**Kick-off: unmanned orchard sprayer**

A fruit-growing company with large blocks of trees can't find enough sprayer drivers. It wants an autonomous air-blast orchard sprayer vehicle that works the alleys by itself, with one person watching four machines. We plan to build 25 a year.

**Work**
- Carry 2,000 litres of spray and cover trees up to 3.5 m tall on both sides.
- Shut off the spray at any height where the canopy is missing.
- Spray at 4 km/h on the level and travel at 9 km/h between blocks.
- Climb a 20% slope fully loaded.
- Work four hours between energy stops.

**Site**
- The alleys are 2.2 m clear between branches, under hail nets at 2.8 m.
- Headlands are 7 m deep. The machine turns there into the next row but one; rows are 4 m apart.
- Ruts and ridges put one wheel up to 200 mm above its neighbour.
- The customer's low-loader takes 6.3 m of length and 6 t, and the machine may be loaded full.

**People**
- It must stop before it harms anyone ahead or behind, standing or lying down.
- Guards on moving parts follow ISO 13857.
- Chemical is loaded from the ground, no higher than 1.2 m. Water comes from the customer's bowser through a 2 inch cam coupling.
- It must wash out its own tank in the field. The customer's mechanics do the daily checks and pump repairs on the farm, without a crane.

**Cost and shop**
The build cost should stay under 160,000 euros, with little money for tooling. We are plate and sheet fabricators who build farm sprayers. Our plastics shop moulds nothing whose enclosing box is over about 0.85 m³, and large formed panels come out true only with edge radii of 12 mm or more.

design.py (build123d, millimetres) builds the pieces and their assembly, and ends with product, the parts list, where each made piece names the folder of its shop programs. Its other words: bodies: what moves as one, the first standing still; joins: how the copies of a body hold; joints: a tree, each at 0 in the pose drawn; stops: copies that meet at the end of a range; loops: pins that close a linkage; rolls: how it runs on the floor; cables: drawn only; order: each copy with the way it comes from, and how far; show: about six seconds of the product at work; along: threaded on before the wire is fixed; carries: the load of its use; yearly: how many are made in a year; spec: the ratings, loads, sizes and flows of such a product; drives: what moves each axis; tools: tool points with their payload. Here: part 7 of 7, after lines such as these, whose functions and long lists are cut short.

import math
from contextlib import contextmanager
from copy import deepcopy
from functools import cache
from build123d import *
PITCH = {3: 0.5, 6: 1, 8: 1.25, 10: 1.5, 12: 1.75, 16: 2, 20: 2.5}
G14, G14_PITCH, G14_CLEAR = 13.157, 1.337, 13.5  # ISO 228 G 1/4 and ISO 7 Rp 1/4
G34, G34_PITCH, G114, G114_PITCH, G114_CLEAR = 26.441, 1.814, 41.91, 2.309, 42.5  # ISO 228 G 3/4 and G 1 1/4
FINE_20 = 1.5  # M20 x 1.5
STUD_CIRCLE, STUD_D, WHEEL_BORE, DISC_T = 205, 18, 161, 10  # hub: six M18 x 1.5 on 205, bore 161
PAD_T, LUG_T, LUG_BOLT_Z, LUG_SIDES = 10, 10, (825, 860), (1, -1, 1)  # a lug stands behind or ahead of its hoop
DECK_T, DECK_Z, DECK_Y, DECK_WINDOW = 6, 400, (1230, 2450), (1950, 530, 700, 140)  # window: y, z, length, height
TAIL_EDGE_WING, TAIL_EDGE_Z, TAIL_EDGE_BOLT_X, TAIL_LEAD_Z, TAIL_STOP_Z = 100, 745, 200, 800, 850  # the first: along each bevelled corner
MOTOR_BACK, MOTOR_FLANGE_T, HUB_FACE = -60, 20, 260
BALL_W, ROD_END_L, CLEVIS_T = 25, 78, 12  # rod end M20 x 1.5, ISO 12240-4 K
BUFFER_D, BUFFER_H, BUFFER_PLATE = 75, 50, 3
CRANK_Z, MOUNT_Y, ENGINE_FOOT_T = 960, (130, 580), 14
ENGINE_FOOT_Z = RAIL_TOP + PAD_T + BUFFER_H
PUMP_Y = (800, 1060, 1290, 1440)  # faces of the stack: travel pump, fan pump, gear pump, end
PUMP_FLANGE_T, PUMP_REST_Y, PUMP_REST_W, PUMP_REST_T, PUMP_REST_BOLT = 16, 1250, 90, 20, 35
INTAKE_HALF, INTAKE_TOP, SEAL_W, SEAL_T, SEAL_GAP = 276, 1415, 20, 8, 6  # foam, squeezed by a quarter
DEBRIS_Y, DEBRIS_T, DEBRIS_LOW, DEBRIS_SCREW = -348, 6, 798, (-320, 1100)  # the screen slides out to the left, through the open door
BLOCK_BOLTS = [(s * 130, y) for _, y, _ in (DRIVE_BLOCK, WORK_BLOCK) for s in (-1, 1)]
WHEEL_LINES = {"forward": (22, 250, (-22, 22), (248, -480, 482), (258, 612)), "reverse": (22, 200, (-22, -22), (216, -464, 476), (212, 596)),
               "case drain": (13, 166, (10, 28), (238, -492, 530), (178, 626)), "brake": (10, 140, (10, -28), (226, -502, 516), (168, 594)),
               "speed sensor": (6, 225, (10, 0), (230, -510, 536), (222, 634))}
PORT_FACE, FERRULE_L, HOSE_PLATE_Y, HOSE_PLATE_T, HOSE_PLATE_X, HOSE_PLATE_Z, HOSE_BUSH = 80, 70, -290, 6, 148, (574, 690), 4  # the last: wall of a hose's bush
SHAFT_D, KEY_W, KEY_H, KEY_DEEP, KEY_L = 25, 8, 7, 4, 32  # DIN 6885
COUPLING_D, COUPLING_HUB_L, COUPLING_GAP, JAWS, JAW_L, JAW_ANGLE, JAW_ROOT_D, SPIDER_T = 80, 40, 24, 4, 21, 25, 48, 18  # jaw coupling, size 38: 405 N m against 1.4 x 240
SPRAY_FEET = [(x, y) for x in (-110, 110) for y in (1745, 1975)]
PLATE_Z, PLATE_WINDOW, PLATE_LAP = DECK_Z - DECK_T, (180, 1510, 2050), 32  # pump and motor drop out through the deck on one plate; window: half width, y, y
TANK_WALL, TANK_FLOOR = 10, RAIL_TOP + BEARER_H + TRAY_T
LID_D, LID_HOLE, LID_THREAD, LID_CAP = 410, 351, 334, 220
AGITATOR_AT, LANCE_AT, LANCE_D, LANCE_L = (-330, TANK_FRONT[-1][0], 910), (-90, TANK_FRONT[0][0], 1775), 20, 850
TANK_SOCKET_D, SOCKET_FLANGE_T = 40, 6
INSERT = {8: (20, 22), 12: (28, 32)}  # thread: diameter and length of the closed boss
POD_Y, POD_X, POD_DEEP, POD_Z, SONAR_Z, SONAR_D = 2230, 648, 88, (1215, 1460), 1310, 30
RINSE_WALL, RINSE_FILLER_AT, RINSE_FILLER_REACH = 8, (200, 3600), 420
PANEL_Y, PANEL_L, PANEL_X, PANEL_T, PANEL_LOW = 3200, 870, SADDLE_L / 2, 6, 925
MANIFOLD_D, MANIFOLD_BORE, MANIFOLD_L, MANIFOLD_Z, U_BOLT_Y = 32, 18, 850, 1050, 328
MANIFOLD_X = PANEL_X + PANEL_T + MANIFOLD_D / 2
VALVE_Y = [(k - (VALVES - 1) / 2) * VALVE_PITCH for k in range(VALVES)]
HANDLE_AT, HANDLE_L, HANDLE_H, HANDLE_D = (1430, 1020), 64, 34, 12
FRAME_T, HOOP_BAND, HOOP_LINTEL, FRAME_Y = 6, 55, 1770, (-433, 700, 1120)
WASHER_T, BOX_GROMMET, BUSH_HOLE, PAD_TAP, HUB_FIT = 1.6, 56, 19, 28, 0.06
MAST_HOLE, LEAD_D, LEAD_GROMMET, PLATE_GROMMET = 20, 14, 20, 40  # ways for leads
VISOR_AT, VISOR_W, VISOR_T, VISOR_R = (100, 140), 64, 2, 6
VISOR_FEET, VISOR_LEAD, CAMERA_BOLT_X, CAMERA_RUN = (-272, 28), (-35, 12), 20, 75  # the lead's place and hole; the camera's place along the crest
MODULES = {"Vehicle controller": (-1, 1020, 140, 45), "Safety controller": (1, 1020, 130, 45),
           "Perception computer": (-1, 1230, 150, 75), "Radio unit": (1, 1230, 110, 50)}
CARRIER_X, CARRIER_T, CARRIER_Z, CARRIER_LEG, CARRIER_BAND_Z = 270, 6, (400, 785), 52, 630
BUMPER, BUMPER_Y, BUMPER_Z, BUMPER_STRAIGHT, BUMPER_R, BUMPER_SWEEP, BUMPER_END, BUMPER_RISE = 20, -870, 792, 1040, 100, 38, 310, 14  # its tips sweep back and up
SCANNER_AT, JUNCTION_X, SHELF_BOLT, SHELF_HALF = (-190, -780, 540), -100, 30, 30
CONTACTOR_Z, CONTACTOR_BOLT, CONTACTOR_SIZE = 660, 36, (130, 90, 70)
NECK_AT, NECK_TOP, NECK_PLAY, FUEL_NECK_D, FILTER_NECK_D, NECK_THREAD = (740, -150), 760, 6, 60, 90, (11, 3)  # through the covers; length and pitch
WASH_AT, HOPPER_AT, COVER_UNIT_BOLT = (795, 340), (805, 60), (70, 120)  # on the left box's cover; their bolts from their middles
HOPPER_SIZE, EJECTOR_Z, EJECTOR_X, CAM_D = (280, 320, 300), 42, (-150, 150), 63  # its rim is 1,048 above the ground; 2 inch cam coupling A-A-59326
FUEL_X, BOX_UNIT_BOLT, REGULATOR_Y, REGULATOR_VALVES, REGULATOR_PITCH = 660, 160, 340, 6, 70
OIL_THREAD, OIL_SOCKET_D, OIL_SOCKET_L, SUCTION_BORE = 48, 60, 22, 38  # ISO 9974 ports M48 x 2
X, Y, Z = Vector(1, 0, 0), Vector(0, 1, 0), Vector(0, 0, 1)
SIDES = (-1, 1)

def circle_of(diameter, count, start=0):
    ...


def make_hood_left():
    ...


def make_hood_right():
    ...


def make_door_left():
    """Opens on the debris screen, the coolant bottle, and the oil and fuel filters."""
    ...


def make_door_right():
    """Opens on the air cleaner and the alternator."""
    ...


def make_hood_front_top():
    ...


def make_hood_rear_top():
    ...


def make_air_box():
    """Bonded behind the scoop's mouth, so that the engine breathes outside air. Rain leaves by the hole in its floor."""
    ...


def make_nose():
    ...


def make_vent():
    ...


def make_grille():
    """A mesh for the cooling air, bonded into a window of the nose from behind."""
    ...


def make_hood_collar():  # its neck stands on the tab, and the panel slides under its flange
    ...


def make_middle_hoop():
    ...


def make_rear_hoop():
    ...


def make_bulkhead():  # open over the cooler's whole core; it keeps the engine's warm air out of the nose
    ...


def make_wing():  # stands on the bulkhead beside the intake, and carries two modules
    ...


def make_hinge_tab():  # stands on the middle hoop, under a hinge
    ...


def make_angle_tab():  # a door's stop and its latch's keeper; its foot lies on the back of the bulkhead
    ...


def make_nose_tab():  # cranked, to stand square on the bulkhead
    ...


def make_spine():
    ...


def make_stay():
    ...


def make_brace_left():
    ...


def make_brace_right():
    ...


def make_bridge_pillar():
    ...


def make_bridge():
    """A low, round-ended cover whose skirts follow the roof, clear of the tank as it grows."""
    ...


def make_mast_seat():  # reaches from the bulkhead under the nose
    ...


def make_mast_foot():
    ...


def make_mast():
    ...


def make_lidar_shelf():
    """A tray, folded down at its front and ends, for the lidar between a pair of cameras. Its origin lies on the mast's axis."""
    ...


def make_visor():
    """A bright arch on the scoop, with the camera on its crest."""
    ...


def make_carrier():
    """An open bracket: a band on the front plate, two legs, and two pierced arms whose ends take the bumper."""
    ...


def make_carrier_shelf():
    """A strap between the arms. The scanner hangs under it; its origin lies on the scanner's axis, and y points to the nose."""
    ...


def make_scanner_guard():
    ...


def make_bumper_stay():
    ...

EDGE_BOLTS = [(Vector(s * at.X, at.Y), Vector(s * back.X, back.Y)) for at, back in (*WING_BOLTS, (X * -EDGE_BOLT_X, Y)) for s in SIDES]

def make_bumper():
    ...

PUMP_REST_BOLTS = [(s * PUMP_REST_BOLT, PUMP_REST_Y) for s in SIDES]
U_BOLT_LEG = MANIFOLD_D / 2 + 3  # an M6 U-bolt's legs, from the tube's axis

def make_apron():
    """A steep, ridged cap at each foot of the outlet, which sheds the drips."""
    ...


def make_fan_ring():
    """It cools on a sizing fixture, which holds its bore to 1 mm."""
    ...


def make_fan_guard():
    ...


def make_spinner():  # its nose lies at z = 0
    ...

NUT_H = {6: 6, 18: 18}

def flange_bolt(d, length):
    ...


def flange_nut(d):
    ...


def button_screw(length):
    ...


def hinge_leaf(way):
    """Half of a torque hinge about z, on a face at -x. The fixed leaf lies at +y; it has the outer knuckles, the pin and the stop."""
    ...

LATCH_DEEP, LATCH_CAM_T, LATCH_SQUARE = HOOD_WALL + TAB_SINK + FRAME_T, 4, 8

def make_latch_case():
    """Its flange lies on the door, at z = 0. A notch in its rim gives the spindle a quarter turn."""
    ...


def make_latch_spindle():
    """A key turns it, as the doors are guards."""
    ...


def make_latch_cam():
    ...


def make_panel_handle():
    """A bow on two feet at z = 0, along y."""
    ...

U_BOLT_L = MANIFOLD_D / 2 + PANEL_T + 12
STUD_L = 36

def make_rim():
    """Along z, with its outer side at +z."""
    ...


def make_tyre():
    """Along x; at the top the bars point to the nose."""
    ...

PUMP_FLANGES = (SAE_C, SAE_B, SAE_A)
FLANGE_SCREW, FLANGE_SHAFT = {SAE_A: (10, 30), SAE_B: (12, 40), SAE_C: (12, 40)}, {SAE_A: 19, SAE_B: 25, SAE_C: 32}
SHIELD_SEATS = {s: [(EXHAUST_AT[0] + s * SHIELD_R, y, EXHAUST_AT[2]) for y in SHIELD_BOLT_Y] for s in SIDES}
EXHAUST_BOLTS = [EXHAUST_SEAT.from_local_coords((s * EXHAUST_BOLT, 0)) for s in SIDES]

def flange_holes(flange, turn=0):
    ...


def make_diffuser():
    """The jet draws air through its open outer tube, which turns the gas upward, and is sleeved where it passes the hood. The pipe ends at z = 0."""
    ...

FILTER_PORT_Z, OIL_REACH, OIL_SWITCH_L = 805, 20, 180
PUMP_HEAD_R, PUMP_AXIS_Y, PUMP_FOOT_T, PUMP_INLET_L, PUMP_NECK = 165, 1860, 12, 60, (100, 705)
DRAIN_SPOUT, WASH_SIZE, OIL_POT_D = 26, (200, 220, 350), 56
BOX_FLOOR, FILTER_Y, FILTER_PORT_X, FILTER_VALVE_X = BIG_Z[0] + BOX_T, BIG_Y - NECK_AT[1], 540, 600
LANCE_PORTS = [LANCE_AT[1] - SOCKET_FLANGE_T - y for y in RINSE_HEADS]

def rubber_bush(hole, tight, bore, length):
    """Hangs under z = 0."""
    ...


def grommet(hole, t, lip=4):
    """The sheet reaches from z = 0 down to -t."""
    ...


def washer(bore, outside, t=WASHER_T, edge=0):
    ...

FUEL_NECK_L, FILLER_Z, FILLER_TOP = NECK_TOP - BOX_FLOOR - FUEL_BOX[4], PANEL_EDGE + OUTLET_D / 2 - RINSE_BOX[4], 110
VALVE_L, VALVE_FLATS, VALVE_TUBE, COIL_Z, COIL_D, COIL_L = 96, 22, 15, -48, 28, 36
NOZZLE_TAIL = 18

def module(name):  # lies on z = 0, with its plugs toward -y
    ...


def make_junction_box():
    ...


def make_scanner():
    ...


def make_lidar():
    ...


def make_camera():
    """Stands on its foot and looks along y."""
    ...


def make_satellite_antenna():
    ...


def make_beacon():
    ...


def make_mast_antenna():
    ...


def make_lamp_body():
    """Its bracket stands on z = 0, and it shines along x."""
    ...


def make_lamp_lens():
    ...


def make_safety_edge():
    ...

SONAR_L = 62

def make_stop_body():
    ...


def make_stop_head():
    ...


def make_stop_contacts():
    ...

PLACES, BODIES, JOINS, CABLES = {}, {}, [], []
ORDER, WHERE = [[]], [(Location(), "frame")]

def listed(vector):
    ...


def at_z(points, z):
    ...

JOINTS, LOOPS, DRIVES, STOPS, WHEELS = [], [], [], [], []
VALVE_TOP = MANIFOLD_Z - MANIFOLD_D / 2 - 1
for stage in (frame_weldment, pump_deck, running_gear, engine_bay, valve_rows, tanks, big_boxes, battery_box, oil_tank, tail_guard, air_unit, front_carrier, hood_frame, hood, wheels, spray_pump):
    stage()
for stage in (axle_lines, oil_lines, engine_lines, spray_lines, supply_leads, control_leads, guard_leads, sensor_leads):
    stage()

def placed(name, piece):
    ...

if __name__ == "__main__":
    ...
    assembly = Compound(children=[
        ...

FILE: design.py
        *placed("Spinner", make_spinner()),  # Spinner
        *placed("M8 x 25 flange bolt", flange_bolt(8, 25)),  # M8 x 25 flange bolt
        *placed("Fan ring", make_fan_ring()),  # Fan ring
        *placed("Fan guard", make_fan_guard()),  # Fan guard
        *placed("Apron", make_apron()),  # Apron
        *placed("Lamp body", make_lamp_body()),  # Lamp body
        *placed("Lamp lens", make_lamp_lens()),  # Lamp lens
        *placed("Carrier", make_carrier()),  # Carrier
        *placed("Carrier shelf", make_carrier_shelf()),  # Carrier shelf
        *placed("Bumper", make_bumper()),  # Bumper
        *placed("Bumper stay", make_bumper_stay()),  # Bumper stay
        *placed("Scanner guard", make_scanner_guard()),  # Scanner guard
        *placed("Scanner", make_scanner()),  # Scanner
        *placed("Junction box", make_junction_box()),  # Junction box
        *placed("M6 x 25 flange bolt", flange_bolt(6, 25)),  # M6 x 25 flange bolt
        *placed("Plate grommet", grommet(PLATE_GROMMET, FRAME_T)),  # Plate grommet
        *placed("Safety edge", make_safety_edge()),  # Safety edge
        *placed("Cable bush", rubber_bush(BUSH_HOLE, 0.4, 8, CARRIER_T)),  # Cable bush
        *placed("Middle hoop", make_middle_hoop()),  # Middle hoop
        *placed("Stay", make_stay()),  # Stay
        *placed("Bulkhead", make_bulkhead()),  # Bulkhead
        *placed("Spine", make_spine()),  # Spine
        *placed("Brace left", make_brace_left()),  # Brace left
        *placed("Brace right", make_brace_right()),  # Brace right
        *placed("Hinge tab", make_hinge_tab()),  # Hinge tab
        *placed("Rear hoop", make_rear_hoop()),  # Rear hoop
        *placed("Bridge pillar", make_bridge_pillar()),  # Bridge pillar
        *placed("Mast seat", make_mast_seat()),  # Mast seat
        *placed("Wing", make_wing()),  # Wing
        *placed("Angle tab", make_angle_tab()),  # Angle tab
        *placed("Nose tab", make_nose_tab()),  # Nose tab
        *placed("Vehicle controller", module("Vehicle controller")),  # Vehicle controller
        *placed("Safety controller", module("Safety controller")),  # Safety controller
        *placed("Perception computer", module("Perception computer")),  # Perception computer
        *placed("Radio unit", module("Radio unit")),  # Radio unit
        *placed("Nose", make_nose()),  # Nose
        *placed("Grille", make_grille()),  # Grille
        *placed("Panel washer", washer(6.4, 18, edge=0.32)),  # Panel washer
        *placed("M6 x 12 button screw", button_screw(12)),  # M6 x 12 button screw
        *placed("Hood front top", make_hood_front_top()),  # Hood front top
        *placed("Air box", make_air_box()),  # Air box
        *placed("Visor", make_visor()),  # Visor
        *placed("Camera", make_camera()),  # Camera
        *placed("M6 x 16 button screw", button_screw(16)),  # M6 x 16 button screw
        *placed("Hood rear top", make_hood_rear_top()),  # Hood rear top
        *placed("Hood collar", make_hood_collar()),  # Hood collar
        *placed("Diffuser", make_diffuser()),  # Diffuser
        *placed("Hood right", make_hood_right()),  # Hood right
        *placed("Vent", make_vent()),  # Vent
        *placed("Panel handle", make_panel_handle()),  # Panel handle
        *placed("Stop button body", make_stop_body()),  # Stop button body
        *placed("Stop button head", make_stop_head()),  # Stop button head
        *placed("Stop button contacts", make_stop_contacts()),  # Stop button contacts
        *placed("Hood left", make_hood_left()),  # Hood left
        *placed("Door left", make_door_left()),  # Door left
        *placed("Door right", make_door_right()),  # Door right
        *placed("Hinge fixed leaf", hinge_leaf(1)),  # Hinge fixed leaf
        *placed("Hinge moving leaf", hinge_leaf(-1)),  # Hinge moving leaf
        *placed("Latch case", make_latch_case()),  # Latch case
        *placed("Latch spindle", make_latch_spindle()),  # Latch spindle
        *placed("Latch cam", make_latch_cam()),  # Latch cam
        *placed("Mast foot", make_mast_foot()),  # Mast foot
        *placed("Mast", make_mast()),  # Mast
        *placed("Lidar shelf", make_lidar_shelf()),  # Lidar shelf
        *placed("Mast antenna", make_mast_antenna()),  # Mast antenna
        *placed("Lidar", make_lidar()),  # Lidar
        *placed("Bridge", make_bridge()),  # Bridge
        *placed("Lead grommet", grommet(LEAD_GROMMET, VISOR_T, lip=1.5)),  # Lead grommet
        *placed("Satellite antenna", make_satellite_antenna()),  # Satellite antenna
        *placed("Beacon", make_beacon()),  # Beacon
        *placed("Rim", make_rim()),  # Rim
        *placed("Tyre", make_tyre()),  # Tyre
        *placed("Wheel nut", flange_nut(STUD_D)),  # Wheel nut
    ])

STEEL, BLACK, ZINC = "structural steel S355", "black paint", "zinc steel"
GREEN, HOOD_GREY, PALE = "#1fa85c plastic", "#282b30 plastic", "#b4b8c0 paint"
PIECES = {}


def made(material, finish, *names):
    for name in names:
        PIECES[name] = {"folder": name.lower().replace(" ", "_"), "material": material, "finish": finish}


def thread(male, d, start, end, pitch=None):
    return {"male": male, "d": d, "pitch": pitch or PITCH[d], "from": listed(Vector(start)), "to": listed(Vector(end))}


def tapped(d, points, way, depth):
    return [thread(False, d, p, Vector(p) + way * depth) for p in points]


def stud(d, length, pitch=None):
    return [thread(True, d, (0, 0, 0), (0, 0, -length), pitch)]


def bought(name, what, material, finish, grams, threads=None):
    PIECES[name] = {"bought": what, "material": material, "finish": finish, "grams": round(grams, 1), **({"threads": threads} if threads else {})}


made(STEEL, BLACK, "Rail", "Hanger", "Hanger tie", "Front plate", "Motor bracket", "Mount pad", "Hoop lug", "Air unit lug", "Bearer", "Tank tray", "Rinse tray", "Post",
     "Saddle beam", "Valve panel", "Axle web", "Axle flange", "Pivot sleeve", "Fork plate", "Cylinder shelf", "Knuckle plate", "Knuckle ear", "Ear gusset", "Steering arm",
     "Big tray", "Mast foot", "Mast", "Rock stop", "Axle pad", "Sump cheek", "Cradle", "Cradle rib", "Pump rest")
made("mild steel S235", BLACK, "Pump deck", "Tail skirt", "Carrier", "Carrier shelf", "Bumper", "Big end", "Big cover", "Battery tray", "Battery end", "Battery cover", "Battery strap", "Oil tray", "Oil end", "Oil lid", "Air foot", "Deflector",
     "Nacelle", "Nacelle ring", "Vane", "Guard hoop", "Ring flange", "Outlet screen", "Fan guard", "Bulkhead", "Middle hoop", "Rear hoop", "Stay", "Spine", "Bridge pillar", "Mast seat", "Hood tab",
     "Angle tab", "Nose tab", "Lidar shelf", "Tail shelf", "Tail cover", "Bumper stay", "Scanner guard", "Fuel cover", "Oil baffle", "Wing",
     "Scanner bracket", "Pump plate", "Hinge tab", "Brace left", "Brace right", "Hose plate", "Coupling cover")
made("steel DC01", BLACK, "Air cone")
made("mild steel S235", PALE, "Hatch")
made("mild steel S235", "#282b30 paint", "Grille")
made("mild steel S235", "#74767c paint", "Vent")
made("mild steel S235", ZINC, "Apron", "Bearing cover", "Clamp disc", "Tank keeper", "Cleaning cover")
made("steel C45", ZINC, "Track rod", "Axle pillar")
made("alloy steel 42CrMo4", "steel", "Kingpin", "Pivot pin", "Fan shaft")
made("phosphor bronze", "bronze", "Pivot bush")
made("stainless steel 304", "stainless steel", "Exhaust pipe", "Exhaust flange", "Heat shield", "Hood collar", "Visor")
made("brass C360", "brass", "Manifold")
made("aluminium 6061-T6", "aluminium", "Bearing housing", "Fan hub")
made("aluminium 3003-H14", "aluminium", "Spinner")
made("HDPE", GREEN, "Tank front", "Tank middle", "Tank rear", "Tank tail")
made("HDPE", "black plastic", "Rinse tank", "Fuel tank")
made("HDPE", "#6b6d72 plastic", "Fan ring")
made("ASA", HOOD_GREY, "Nose", "Hood left", "Hood right", "Door left", "Door right", "Bridge")
made("PC", HOOD_GREY, "Hood front top", "Hood rear top")
made("PA6-GF30", "black plastic", "Fan blade")
made("PA12", "black plastic", "Sonar pod", "Sender cowl", "Driver housing", "Air box")
made("foam", "black rubber", "Driver gasket")  # closed-cell EPDM sponge
made("FR4", "green", "Driver board")
PIECES["Axle pillar"]["threads"] = [thread(True, 12, (0, 0, 3), (0, 0, 16))]
PIECES["Mount pad"]["threads"] = tapped(12, [(0, 0, 0)], Z, PAD_T)

# Bolts and set screws in metal go in with medium threadlocker.
for name in PLACES:
    if name.endswith("flange bolt"):
        d, length = int(name.split()[0][1:]), int(name.split()[2])
        bought(name, f"hex flange bolt M{d} x {length}, class 8.8, zinc plated, DIN 6921", "steel, class 8.8", ZINC, d * d * (0.0062 * length + 0.017 * d), stud(d, length))
    elif name.endswith("button screw"):
        PIECES[name] = {"bought": f"ISO7380 M6x{name.split()[2]}"}
bought("M6 flange nut", "hex flange nut M6, serrated, DIN 6923", "steel, class 8", ZINC, 3.3, tapped(6, [(0, 0, 0)], Z, NUT_H[6]))
for name, what in {"Joint bolt": "ISO4017 M20x75", "Arm bolt": "ISO4017 M20x90", "Joint nut": "ISO7040 M20", "Jam nut": "ISO4035 M20x1.5", "Antenna nut": "ISO4035 M16", "Set screw": "ISO4026 M8x10",
                   "Pod screw": "ISO4762 M8x20", "Pod washer": "ISO7089 M8", "Board screw": "TAPPING 2.9x9.5", "Clinch nut": "CLINCH M6", "Cable gland": "GLAND M16"}.items():
    PIECES[name] = {"bought": what}
for name, d, height, grams in (("Wheel nut", STUD_D, NUT_H[18], 75), ("Gland nut", 16, 4, 1), ("Panel nut", 22, 6, 4), ("Sonar nut", SONAR_D, 5, 4)):
    bought(name, f"{name.lower()} M{d} x 1.5", *(("steel, class 10", ZINC) if grams > 10 else ("pa6", "black plastic")), grams, [thread(False, d, (0, 0, 0), (0, 0, height), 1.5)])
for name, d, grams in (("Small insert", 8, 18), ("Large insert", 12, 55)):
    bought(name, f"closed spin-weld boss for plastic tanks, with a moulded-in stainless thread M{d}", "HDPE", "black plastic", grams, tapped(d, [(0, 0, 0)], -Z, INSERT[d][1] - 4))
bought("U bolt", "U-bolt M6 for 32 mm tube", "stainless steel", "stainless steel", 28, [thread(True, 6, (s * U_BOLT_LEG, 0, -12), (s * U_BOLT_LEG, 0, -U_BOLT_L)) for s in SIDES])
bought("Panel washer", "large or penny washer ISO7093 M6, 18 x 1.6, zinc steel", "mild steel", "blackened steel", 2.8)
bought("Sender bung", "NBR sealing bush, hole 24, bore 16", "rubber NBR", "black rubber", 5)
bought("Cable bush", "EPDM cable bush, hole 19, bore 8", "rubber EPDM", "black rubber", 2)
bought("Box grommet", "EPDM cable grommet, hole 56, sheet 3", "rubber EPDM", "black rubber", 10)
bought("Plate grommet", "EPDM cable grommet, hole 40, sheet 6", "rubber EPDM", "black rubber", 9)
bought("Lead grommet", "EPDM cable grommet, hole 20, sheet 2", "rubber EPDM", "black rubber", 3)
bought("Window trim", "EPDM edge trim for 20 mm plate, 450 long", "rubber EPDM", "black rubber", 30)
for d, *_ in WHEEL_LINES.values():
    bought(f"Hose bush {d}", f"split NBR flanged bush, hole {d + 2 * HOSE_BUSH}, bore {d}", "rubber NBR", "black rubber", 1 + d / 4)
for name in ("Box grommet", "Plate grommet", "Lead grommet", "Window trim"):
    PIECES[name]["flexible"] = True
bought("Shaft key", "parallel key DIN6885 A 8 x 7 x 32, steel C45", "steel C45", "bright steel", 13)
bought("Hub key", "parallel key DIN6885 A 10 x 8 x 50, steel C45", "steel C45", "bright steel", 30)
bought("Grease nipple", "cone-head grease nipple M6 x 1", ZINC, ZINC, 3, stud(6, 5.5))
bought("Kingpin shim", "shim ring DIN 988 40 x 50, picked to fit", "spring steel", "bright steel", 11)
bought("Pivot shim", "shim ring DIN 988 60 x 75, picked to fit", "spring steel", "bright steel", 25)
bought("End washer", "extra large washer ISO 7094 M12, 44 x 4", "mild steel", ZINC, 43)
bought("Coupling hub", "steel hub of a jaw coupling size 38, bore 25 with keyway", "steel", "blackened steel", 1700, tapped(8, [(SHAFT_D / 2 + KEY_H - KEY_DEEP, 0, -COUPLING_HUB_L / 2)], X, 24))
bought("Coupling spider", "spider of a jaw coupling size 38, 64 Shore D, 405 N m, good to 120 C", "TPU", "green plastic", 45)
for name, grams in (("Kingpin outer ring", 170), ("Kingpin inner ring", 130)):
    bought(name, "angular-contact spherical plain bearing GE 40 SX for thrust and radial load, 40 x 68 x 19", "bearing steel", "blackened steel", grams)
bought("Kingpin seal", "NBR dust ring for a seat of 68, outside 80, height 6", "rubber NBR", "black rubber", 10)

what = "sealed rod end SA20, ISO 12240-4 K, M20 x 1.5 male"
bought("Rod end body", what, ZINC, ZINC, 246, [thread(True, 20, (0, 0, -31), (0, 0, -ROD_END_L), FINE_20)])
bought("Rod end ball", what, "bearing steel", "chrome", 94)
what = "rubber buffer mount 75 x 50 M12, stud 37 mm and tapped hole"
bought("Buffer foot", what, ZINC, ZINC, 134, stud(12, 37))
bought("Buffer rubber", what, "rubber, 55 shore a", "black rubber", 218)
bought("Buffer top", what, ZINC, ZINC, 112, tapped(12, [(0, 0, BUFFER_H)], -Z, 12))
what = "through-rod hydraulic steering cylinder 55/32 x 190, 160 bar, with clevises, a spigot under one foot and position sensor"
bought("Cylinder case", what, "steel", BLACK, 6500)
bought("Cylinder rod", what, "steel", "chrome", 5600)
what = "radial piston hydraulic wheel motor 560 mL, 350 bar, with tapered roller bearings, cassette seal, spring-applied brake and speed sensor"
bought("Wheel motor case", what, "ductile iron", BLACK, 52000)
bought("Wheel motor hub", what, "steel", "blackened steel", 15000, [thread(True, STUD_D, (x, y, HUB_FACE + 2), (x, y, HUB_FACE + STUD_L), 1.5) for x, y in circle_of(STUD_CIRCLE, 6)])
what = "wheel W9 x 18 with traction tyre 320/65 R18, load index 125"
bought("Rim", what, "steel", BLACK, 22000)
bought("Tyre", what, "rubber", "#232325 rubber", 34000)
pad = lambda k: tapped(FLANGE_SCREW[PUMP_FLANGES[k]][0], [(x, PUMP_Y[k], CRANK_Z + z) for x, z in flange_holes(PUMP_FLANGES[k])], -Y, PAD_TAP)

what = "four-cylinder turbo diesel engine 85 kW at 2400 rpm, with starter, 140 A alternator, guarded belt and fan, air cleaner, jacketed exhaust filter and SAE C pump drive"
bought("Engine", what, "cast iron", "#3a4250 paint", 430000, pad(0) + tapped(8, EXHAUST_BOLTS, -Y, 16) + [hole for s in SIDES for hole in tapped(6, SHIELD_SEATS[s], X * -s, 14)])
bought("Engine guard", what, "steel", BLACK, 5200)
what = "water, charge-air and oil cooler pack with slide-out debris screen, expansion bottle, intake collar, cowl and cold-start bypass"
bought("Cooler", what, "aluminium", BLACK, 41000, tapped(6, [(INTAKE_HALF + SEAL_W, *DEBRIS_SCREW)], -X, 14))
bought("Debris screen", what, "aluminium", BLACK, 1400)
bought("Wing screw", "wing screw DIN 316 M6 x 12", "stainless steel", "stainless steel", 10, stud(6, 12))
what = "torque hinge 64 x 64, 3 N m, with a stop at 105 degrees"
bought("Hinge fixed leaf", what, "zinc alloy", BLACK, 95)
bought("Hinge moving leaf", what, "zinc alloy", BLACK, 65)
what = "keyed quarter-turn cam latch M22 with detent, cam 35"
bought("Latch case", what, "zinc alloy", BLACK, 22, stud(22, LATCH_DEEP, 1.5))
bought("Latch spindle", what, "zinc alloy", BLACK, 14)
bought("Latch cam", what, "steel", ZINC, 24)
bought("Panel handle", "bow handle 12 x 64, aluminium, tapped M6", "aluminium", "bright aluminium", 34, tapped(6, [(0, s * HANDLE_L / 2, 0) for s in SIDES], Z, 12))
bought("Cooler seal", "self-adhesive EPDM sponge strip 20 x 8, 1,850 long", "foam", "black rubber", 45)
bought("Exhaust gasket", "two-bolt exhaust gasket 70, perforated steel and graphite", "stainless steel", "blackened steel", 25)
bought("Lagging", "glass-fibre lagging tape with tie wire, good to 550 C", "felt", "#8c8f94 fabric", 200)
bought("Diffuser", "exhaust diffuser tip for 70 mm pipe, with band clamp and insulating sleeve", "stainless steel", "blackened steel", 1250)
bought("Travel pump", "closed-loop swashplate hydraulic pump 63 mL, 350 bar, SAE C, with charge pump and 12 V control", "cast iron", BLACK, 41000, pad(1))
bought("Fan pump", "variable piston hydraulic pump 45 mL, 350 bar, with 12 V control", "cast iron", BLACK, 26000, pad(2) + tapped(10, at_z(PUMP_REST_BOLTS, ENGINE_FOOT_Z + PUMP_REST_T), Z, 18))
bought("Gear pump", "hydraulic gear pump 28 mL, 200 bar", "aluminium", "aluminium", 5500)
bought("Drive valve block", "hydraulic manifold with flow dividers, flushing valve, 12 V brake solenoid and CAN controller", "aluminium", "aluminium", 18000, tapped(10, at_z(BLOCK_BOLTS[:2], DECK_Z), Z, 20))
bought("Work valve block", "hydraulic manifold with priority, steering, flow and unloading valves with 12 V solenoids, return gallery and CAN controller", "aluminium", "aluminium", 9000, tapped(10, at_z(BLOCK_BOLTS[2:], DECK_Z), Z, 20))
for name, what, grams in (("Fan motor", "piston hydraulic motor 45 mL, 350 bar, SAE B, with speed sensor and anti-cavitation valve", 14000), ("Spray motor", "orbital hydraulic motor 100 mL, 175 bar, SAE A", 5500)):
    bought(f"{name} case", what, "cast iron", BLACK, grams)
    bought(f"{name} shaft", what, "steel", "steel", 600)
for name, grams in (("Bearing outer ring", 270), ("Bearing inner ring", 190)):
    bought(name, "sealed ball bearing 6210-2RS, 50 x 90 x 20", "bearing steel", "steel", grams)
bought("Oil socket", "weld-in socket M48 x 2", "steel", BLACK, 190, [thread(False, OIL_THREAD, (0, 0, 0), (0, 0, -OIL_SOCKET_L), 2)])
bought("Suction fitting", "suction stub M48 x 2 with captive seal and dip tube", "steel", ZINC, 850, stud(OIL_THREAD, OIL_REACH, 2))
bought("Return filter", "hydraulic return filter 10 micron, 200 L/min, M48 x 2 with captive seal", "aluminium", "aluminium", 2400, stud(OIL_THREAD, OIL_REACH, 2))
bought("Filler cap", "oil filler and breather M48 x 2 with captive seal", "pa6", "black plastic", 160, stud(OIL_THREAD, OIL_REACH, 2))
bought("Leak oil fitting", "leak oil stub M48 x 2 with captive seal and dip tube", "steel", ZINC, 620, stud(OIL_THREAD, OIL_REACH, 2))
bought("Oil switch", "oil level switch and temperature sensor 12 V, M48 x 2 with captive seal", "aluminium", "aluminium", 290, stud(OIL_THREAD, OIL_REACH, 2))
bought("Sight glass", "oil sight glass M48 x 2 with captive seal", "aluminium", "aluminium", 100, stud(OIL_THREAD, OIL_REACH, 2))
bought("Drain plug", "magnetic drain plug M48 x 2 with captive seal", "steel", ZINC, 480, stud(OIL_THREAD, OIL_REACH, 2))
bought("Cleaning gasket", "NBR flange gasket 200 x 260 x 2", "rubber NBR", "black rubber", 55)

what = "three-head diaphragm spray pump 140 L/min, 40 bar, 540 rpm"
bought("Spray pump case", what, "aluminium", "aluminium", 24000, tapped(12, at_z(SPRAY_FEET, PLATE_Z), Z, PUMP_FOOT_T + 10))
bought("Spray pump crank", what, "steel", "steel", 1800)
neck = lambda d, x, z: [thread(True, d, (x, 0, z), (x, 0, z - NECK_THREAD[0]), NECK_THREAD[1])]
cap = lambda d: [thread(False, d, (0, 0, 0), (0, 0, -NECK_THREAD[0]), NECK_THREAD[1])]
feet = tapped(8, [(s * BOX_UNIT_BOLT, 0, 0) for s in SIDES], Z, 16)
what = "top-opening suction filter 50 mesh with 12 V three-way motor valve"
bought("Suction filter", what, "PP", "black plastic", 3400, feet + neck(FILTER_NECK_D, NECK_AT[0] - FUEL_X, NECK_TOP - BOX_FLOOR))
bought("Filter lid", "screw lid 90 for a suction filter", "PP", "black plastic", 95, cap(FILTER_NECK_D))
bought("Regulator", "spray valve bank 12 V 40 bar with regulator, relief set to 25 bar, twin-outlet agitator valve, rinse valve, pressure filter, flowmeter and pressure sensor", "PA6-GF30", "black plastic", 7500, feet)
bought("Drain valve", "angle ball valve with spout G 1 1/4 and tail for 38 mm hose", "PP", "red plastic", 320, stud(G114, DRAIN_SPOUT, G114_PITCH))
bought("Drain cap", "blanking cap G 1 1/4 with seal", "PP", "black plastic", 22, [thread(False, G114, (0, 0, 0), (0, 0, -NECK_THREAD[0]), G114_PITCH)])
bought("Drain nut", "bulkhead nut G 1 1/4", "PP", "black plastic", 8, [thread(False, G114, (0, 0, 0), (0, 0, 8), G114_PITCH)])
bought("Wash tank", "hand-wash tank 15 L with tap", "HDPE", "white plastic", 1500, tapped(8, [(0, s * COVER_UNIT_BOLT[0], 0) for s in SIDES], Z, 16))
bought("Induction hopper", "chemical induction hopper 15 L with can rinser, ejector, shut-off and non-return valves and 2 inch cam coupling", "HDPE", "black plastic", 3200,
       [*tapped(8, [(0, s * COVER_UNIT_BOLT[1], 0) for s in SIDES], Z, 14), thread(False, LID_CAP, (0, 0, HOPPER_SIZE[2]), (0, 0, HOPPER_SIZE[2] - 12), 6)])
bought("Fill cap", "dust cap with cam clamp arms for a 2 inch cam coupling", "PP", "black plastic", 130)
bought("Oil reservoir", "clear remote oil reservoir 0.25 L for a diaphragm pump", "PC", "clear", 140, tapped(8, [(0, 0, 0)], Z, 16))
bought("Fuel neck", "spin-weld filler neck 60", "HDPE", "black plastic", 150, neck(FUEL_NECK_D, 0, FUEL_NECK_L))
bought("Filler pipe", "weld-in remote filler 50 with neck 60", "HDPE", "black plastic", 400, neck(FUEL_NECK_D, RINSE_FILLER_REACH, FILLER_TOP))
bought("Tank cap", "vented screw cap 60", "HDPE", "black plastic", 50, cap(FUEL_NECK_D))
bought("Tank socket", "spin-weld tank socket G 3/4", "HDPE", "black plastic", 25, [thread(False, G34, (0, 0, SOCKET_FLANGE_T), (0, 0, -TANK_WALL - 2), G34_PITCH)])
bought("Agitator", "venturi tank agitator G 3/4, 20 L/min at 20 bar", "PP", "black plastic", 45, stud(G34, 16, G34_PITCH))
bought("Floor jet", "angled venturi tank agitator with bulkhead thread G 3/4 and seal, 20 L/min at 20 bar", "PP", "black plastic", 60, stud(G34, 24, G34_PITCH))
bought("Hose tee", "bulkhead tee G 3/4 for 16 mm hose, 40 bar", "PA6-GF30", "black plastic", 50, stud(G34, 24, G34_PITCH))
bought("Jet nut", "bulkhead nut G 3/4", "PP", "black plastic", 3, [thread(False, G34, (0, 0, 0), (0, 0, 8), G34_PITCH)])
bought("Rinse plug", "blanking plug G 3/4 with seal", "PP", "black plastic", 15, stud(G34, 14, G34_PITCH))
bought("Rinse lance", "tank rinsing lance G 3/4, 20 x 850, with two ports Rp 1/4", "stainless steel", "stainless steel", 800,
       stud(G34, 16, G34_PITCH) + [thread(False, G14, (LANCE_D / 2, 0, z), (3, 0, z), G14_PITCH) for z in LANCE_PORTS])
bought("Rinse head", "rotating tank-rinsing nozzle R 1/4, 360 degrees, 30 L/min at 3 bar, for tanks 3 m across", "POM", "white plastic", 35, stud(G14, 6, G14_PITCH))
lid_thread = lambda male, d, low, top: thread(male, d, (0, 0, top), (0, 0, low), 6)
bought("Lid ring", "weld-in ring for tank lid 400", "HDPE", "black plastic", 750, [lid_thread(False, LID_THREAD, -10, 16)])
bought("Lid", "screw lid 400 for spray tanks", "PP", "black plastic", 900, [lid_thread(True, LID_THREAD, -6, 16), lid_thread(False, LID_CAP, 24, 36)])
bought("Lid cap", "screw lid 250 with breather", "PP", "#c8324a plastic", 420, [lid_thread(True, LID_CAP, 24, 36)])
bought("Strainer", "basket strainer for tank lid 400", "PP", "black plastic", 650)
for name, what, grams in (("Tank outlet", "spin-weld tank outlet for 38 mm hose", 60), ("Tank elbow", "weld-in tank elbow for 38 mm hose", 80), ("Tank fitting", "spin-weld tank fitting for 16 to 19 mm hose", 15)):
    bought(name, what, "HDPE", "black plastic", grams)
bought("Tank sender", "hydrostatic level sensor 12 V with hanging probe", "PP", "black plastic", 120)
bought("Fuel sender", "fuel level sensor 12 V with pick-up and return tubes", "PA6", "black plastic", 160)
bought("Valve body", "in-line pulsed spray valve, 25 bar, R 1/4, push-in outlet 8", "brass", "brass", 210, [thread(True, G14, (0, 0, 0), (0, 0, 8), G14_PITCH)])
bought("Valve coil", "clip-on solenoid coil 12 V 9 W, bore 15, with sealed plug", "PA6", "black plastic", 70)
bought("Manifold inlet", "hose stub M20 x 1.5 with captive seal, ISO 9974-2", "brass", "brass", 80, stud(20, 12, FINE_20))
bought("Manifold plug", "port plug M20 x 1.5 with captive seal, ISO 9974-4", "brass", "brass", 75, stud(20, 12, FINE_20))
bought("Nozzle", "anti-drip nozzle with ceramic hollow-cone tip, G 1/4, push-in inlet 8", "brass", "brass", 170, stud(G14, NOZZLE_TAIL, G14_PITCH))
bought("Nozzle nut", "bulkhead nut G 1/4", "brass", "brass", 8, [thread(False, G14, (0, 0, 0), (0, 0, 5), G14_PITCH)])

for name, what, grams in zip(MODULES, ("mobile machine controller 12 V 15 W, IP67", "two-channel safety controller 12 V 10 W with relay outputs, IP67",
                                       "sealed computer 12 V 40 W with Ethernet switch", "RTK satellite receiver with inertial unit, modem and remote-control radio, 12 V 8 W"), (1400, 1100, 3200, 900)):
    bought(name, what, "aluminium", BLACK, grams)
foot = lambda x: tapped(6, [(s * x, 0, 0) for s in SIDES], Z, 14)
bought("Battery", "starter battery 12 V 80 Ah, L4", "PP", "black plastic", 21000)
bought("Fuse box", "fuse and relay box 12 V, with a 175 A alternator fuse", "PA6", "black plastic", 900, foot(2 * SHELF_BOLT))
bought("Contactor box", "two 12 V 100 A contactors in series with mirror contacts, and fused outlets, IP67", "PA6", "black plastic", 1100, foot(CONTACTOR_BOLT))
bought("Isolator", "battery isolator switch 12 V 300 A", "PA6", "red plastic", 220, stud(22, 16, 1.5))
bought("Junction box", "junction box IP67", "PC", "#8c8f94 plastic", 350, foot(SHELF_BOLT))
bought("Scanner", "safety laser scanner 12 V 6 W", "aluminium", "#9a9ca2 paint", 1200, foot(SHELF_BOLT))
bought("Lidar", "32-beam lidar 12 V 12 W", "aluminium", "#9a9ca2 paint", 1100, foot(SHELF_BOLT))
bought("Camera", "Ethernet camera 12 V 3 W, IP67", "aluminium", PALE, 220, foot(CAMERA_BOLT_X))
bought("Satellite antenna", "multi-band satellite antenna with M16 stud", "ASA", "white plastic", 450, stud(16, 16))
bought("Whip antenna", "cellular antenna with M16 stud", "ASA", "#c4c4bc plastic", 180, stud(16, 16))
bought("Beacon", "LED warning beacon 12 V 3 W with M16 stud", "PC", "#9a9ca2 plastic", 140, stud(16, 16))
bought("Mast antenna", "radio antenna for 25 mm tube", "TPU", "black plastic", 45)
bought("Sonar", "ultrasonic canopy sensor M30, 12 V 1 W, 4 m", "PBT", "black plastic", 90, stud(SONAR_D, SONAR_L - 10, 1.5))
bought("Safety edge", "safety contact edge 18 x 28 x 1,620 on a bent steel rail", "steel", "black rubber", 1300,
       [hole for at, back in EDGE_BOLTS for hole in tapped(6, [at - back * BUMPER / 2], -back, 8)])
bought("Tail edge", "safety contact edge 65 x 980 with two 45 degree corners, on an aluminium rail", "aluminium", "black rubber", 1650, tapped(8, [(s * TAIL_EDGE_BOLT_X, 0, 0) for s in SIDES], Y, 14))
bought("Lamp body", "LED work lamp 12 V 18 W", "aluminium", BLACK, 400, tapped(8, [(0, 0, 0)], Z, 15))
bought("Lamp lens", "LED work lamp 12 V 18 W", "PC", "white plastic", 40)
what = "emergency stop button 22 mm, 40 mm head, twist release, 2 NC"
bought("Stop button body", what, "pa6", "black plastic", 14, stud(22, 13, 1.5))
bought("Stop button head", what, "pa6", "red plastic", 14)
bought("Stop button contacts", what, "pa6", "grey plastic", 28)

product = {
    "name": "Autonomous orchard sprayer",
    "yearly": 25,
    "pieces": PIECES,
    "bodies": BODIES,
    "joins": JOINS,
    "joints": JOINTS,
    "loops": LOOPS,
    "stops": STOPS,
    "drives": DRIVES,
    "rolls": {"along": [0, -1, 0], "wheels": WHEELS},
    "tools": [{"on": "Tank middle-1", "at": [0, 2400, 1450], "payload_kg": 2000}],
    "carries": [{"on": ["Tank tray-1", "Cradle-1"], "newtons": 20000}],
    # Supply: the 140 A alternator charges the 12 V 80 Ah battery through a 175 A fuse. The isolator feeds the starter and the fuse box, so opening it stops the engine
    # and makes all dead, while the battery still clamps the alternator. Each of the fuse box's rails has its own lead:
    #   controllers and sensors, 12 V 15 A: vehicle controller, and from it safety controller, computer (lidar, three cameras, tank sender) and radio unit (four antennas, beacon)
    #   lamps, 12 V 10 A: one lead to each junction box
    #   contactor box, 12 V 75 A: two 100 A contactors in series; the safety controller's two outputs hold their 0.5 A coils, and read their mirror contacts. They switch
    #     drives, 12 V 20 A: both valve blocks and both pump coils; dead, the pumps go to neutral and the brakes close
    #     spray, 12 V 30 A: valve bank, and from it the filter's motor valve and two valve drivers, each with ten 0.75 A valves on one loom
    #     engine, 12 V 25 A: its ECU and fuel pump; dead, the diesel stops
    # The battery's minus goes to the engine block and to the fuse box, and a strap earths the frame. Every lead carries its own return.
    # Drive block's node: four wheel speed sensors, brake valve, pump coils, fuel sender, oil level and temperature (low or hot stops the engine).
    # Work block's node: steering valves and sensors, fan speed, spray motor valve, sonars. Both nodes, valve bank, valve drivers and the engine's ECU hang on CAN.
    # Safety controller's inputs: the hood's two stop buttons on leads of their own; front scanner and edge through the front junction box;
    # rear scanner, edge and two stop buttons through the rear one. A scanner's outer field only slows the machine; all else drops the contactors.
    # The scanners stop it: their fields reach 3 m, are 2.6 m wide and lie under 300 from 1.4 m on in front and 0.35 m behind, against 0.3 m to stop from 5 km/h and 0.95 m from 10.
    # The safety controller holds it to 0.3 m/s in reverse, and to 0.15 m/s whenever a field is muted or blinded, from which the contact edges stop it within their travel.
    # Oil: the travel pump feeds four wheel motors in a closed loop, the fan pump the fan motor, and the gear pump steering and spray motor; 67 L/min or more always pass the cooler.
    # Power: fan 45 kW, gear pump 18 kW and the engine's own 7 kW leave 15 kW to travel at 5 km/h while spraying; the drives' ratings don't come together, and 10 km/h is with the fan off.
    "cables": CABLES,
    "order": ORDER[0],
    "show": [{"move": {"roll": 900, "fan": 720, "spray pump": 360}, "seconds": 1.5, "steady": True},
             {"move": {"front steering": 90, "rear steering": -90, "fan": 1440, "spray pump": 720}, "seconds": 1, "steady": True},
             {"move": {"front steering": -90, "rear steering": 90, "fan": 2520, "spray pump": 1260}, "seconds": 1.5, "steady": True},
             {"move": {"front steering": 0, "rear steering": 0, "fan": 3240, "spray pump": 1620}, "seconds": 1, "steady": True},
             {"move": {"roll": 1800, "fan": 4320, "spray pump": 2160}, "seconds": 1.5, "steady": True}],
    "spec": {"size": [5655, 1960, 2500], "grams": 2900000, "volts": 12,
             "flows": [{"of": "water", "bar": 25, "in": [MANIFOLD_X, PANEL_Y - MANIFOLD_L / 2 - 30, MANIFOLD_Z], "out": [MANIFOLD_X, PANEL_Y + VALVE_Y[-1], VALVE_TOP - VALVE_L + 3], "bore": 4}]},
}
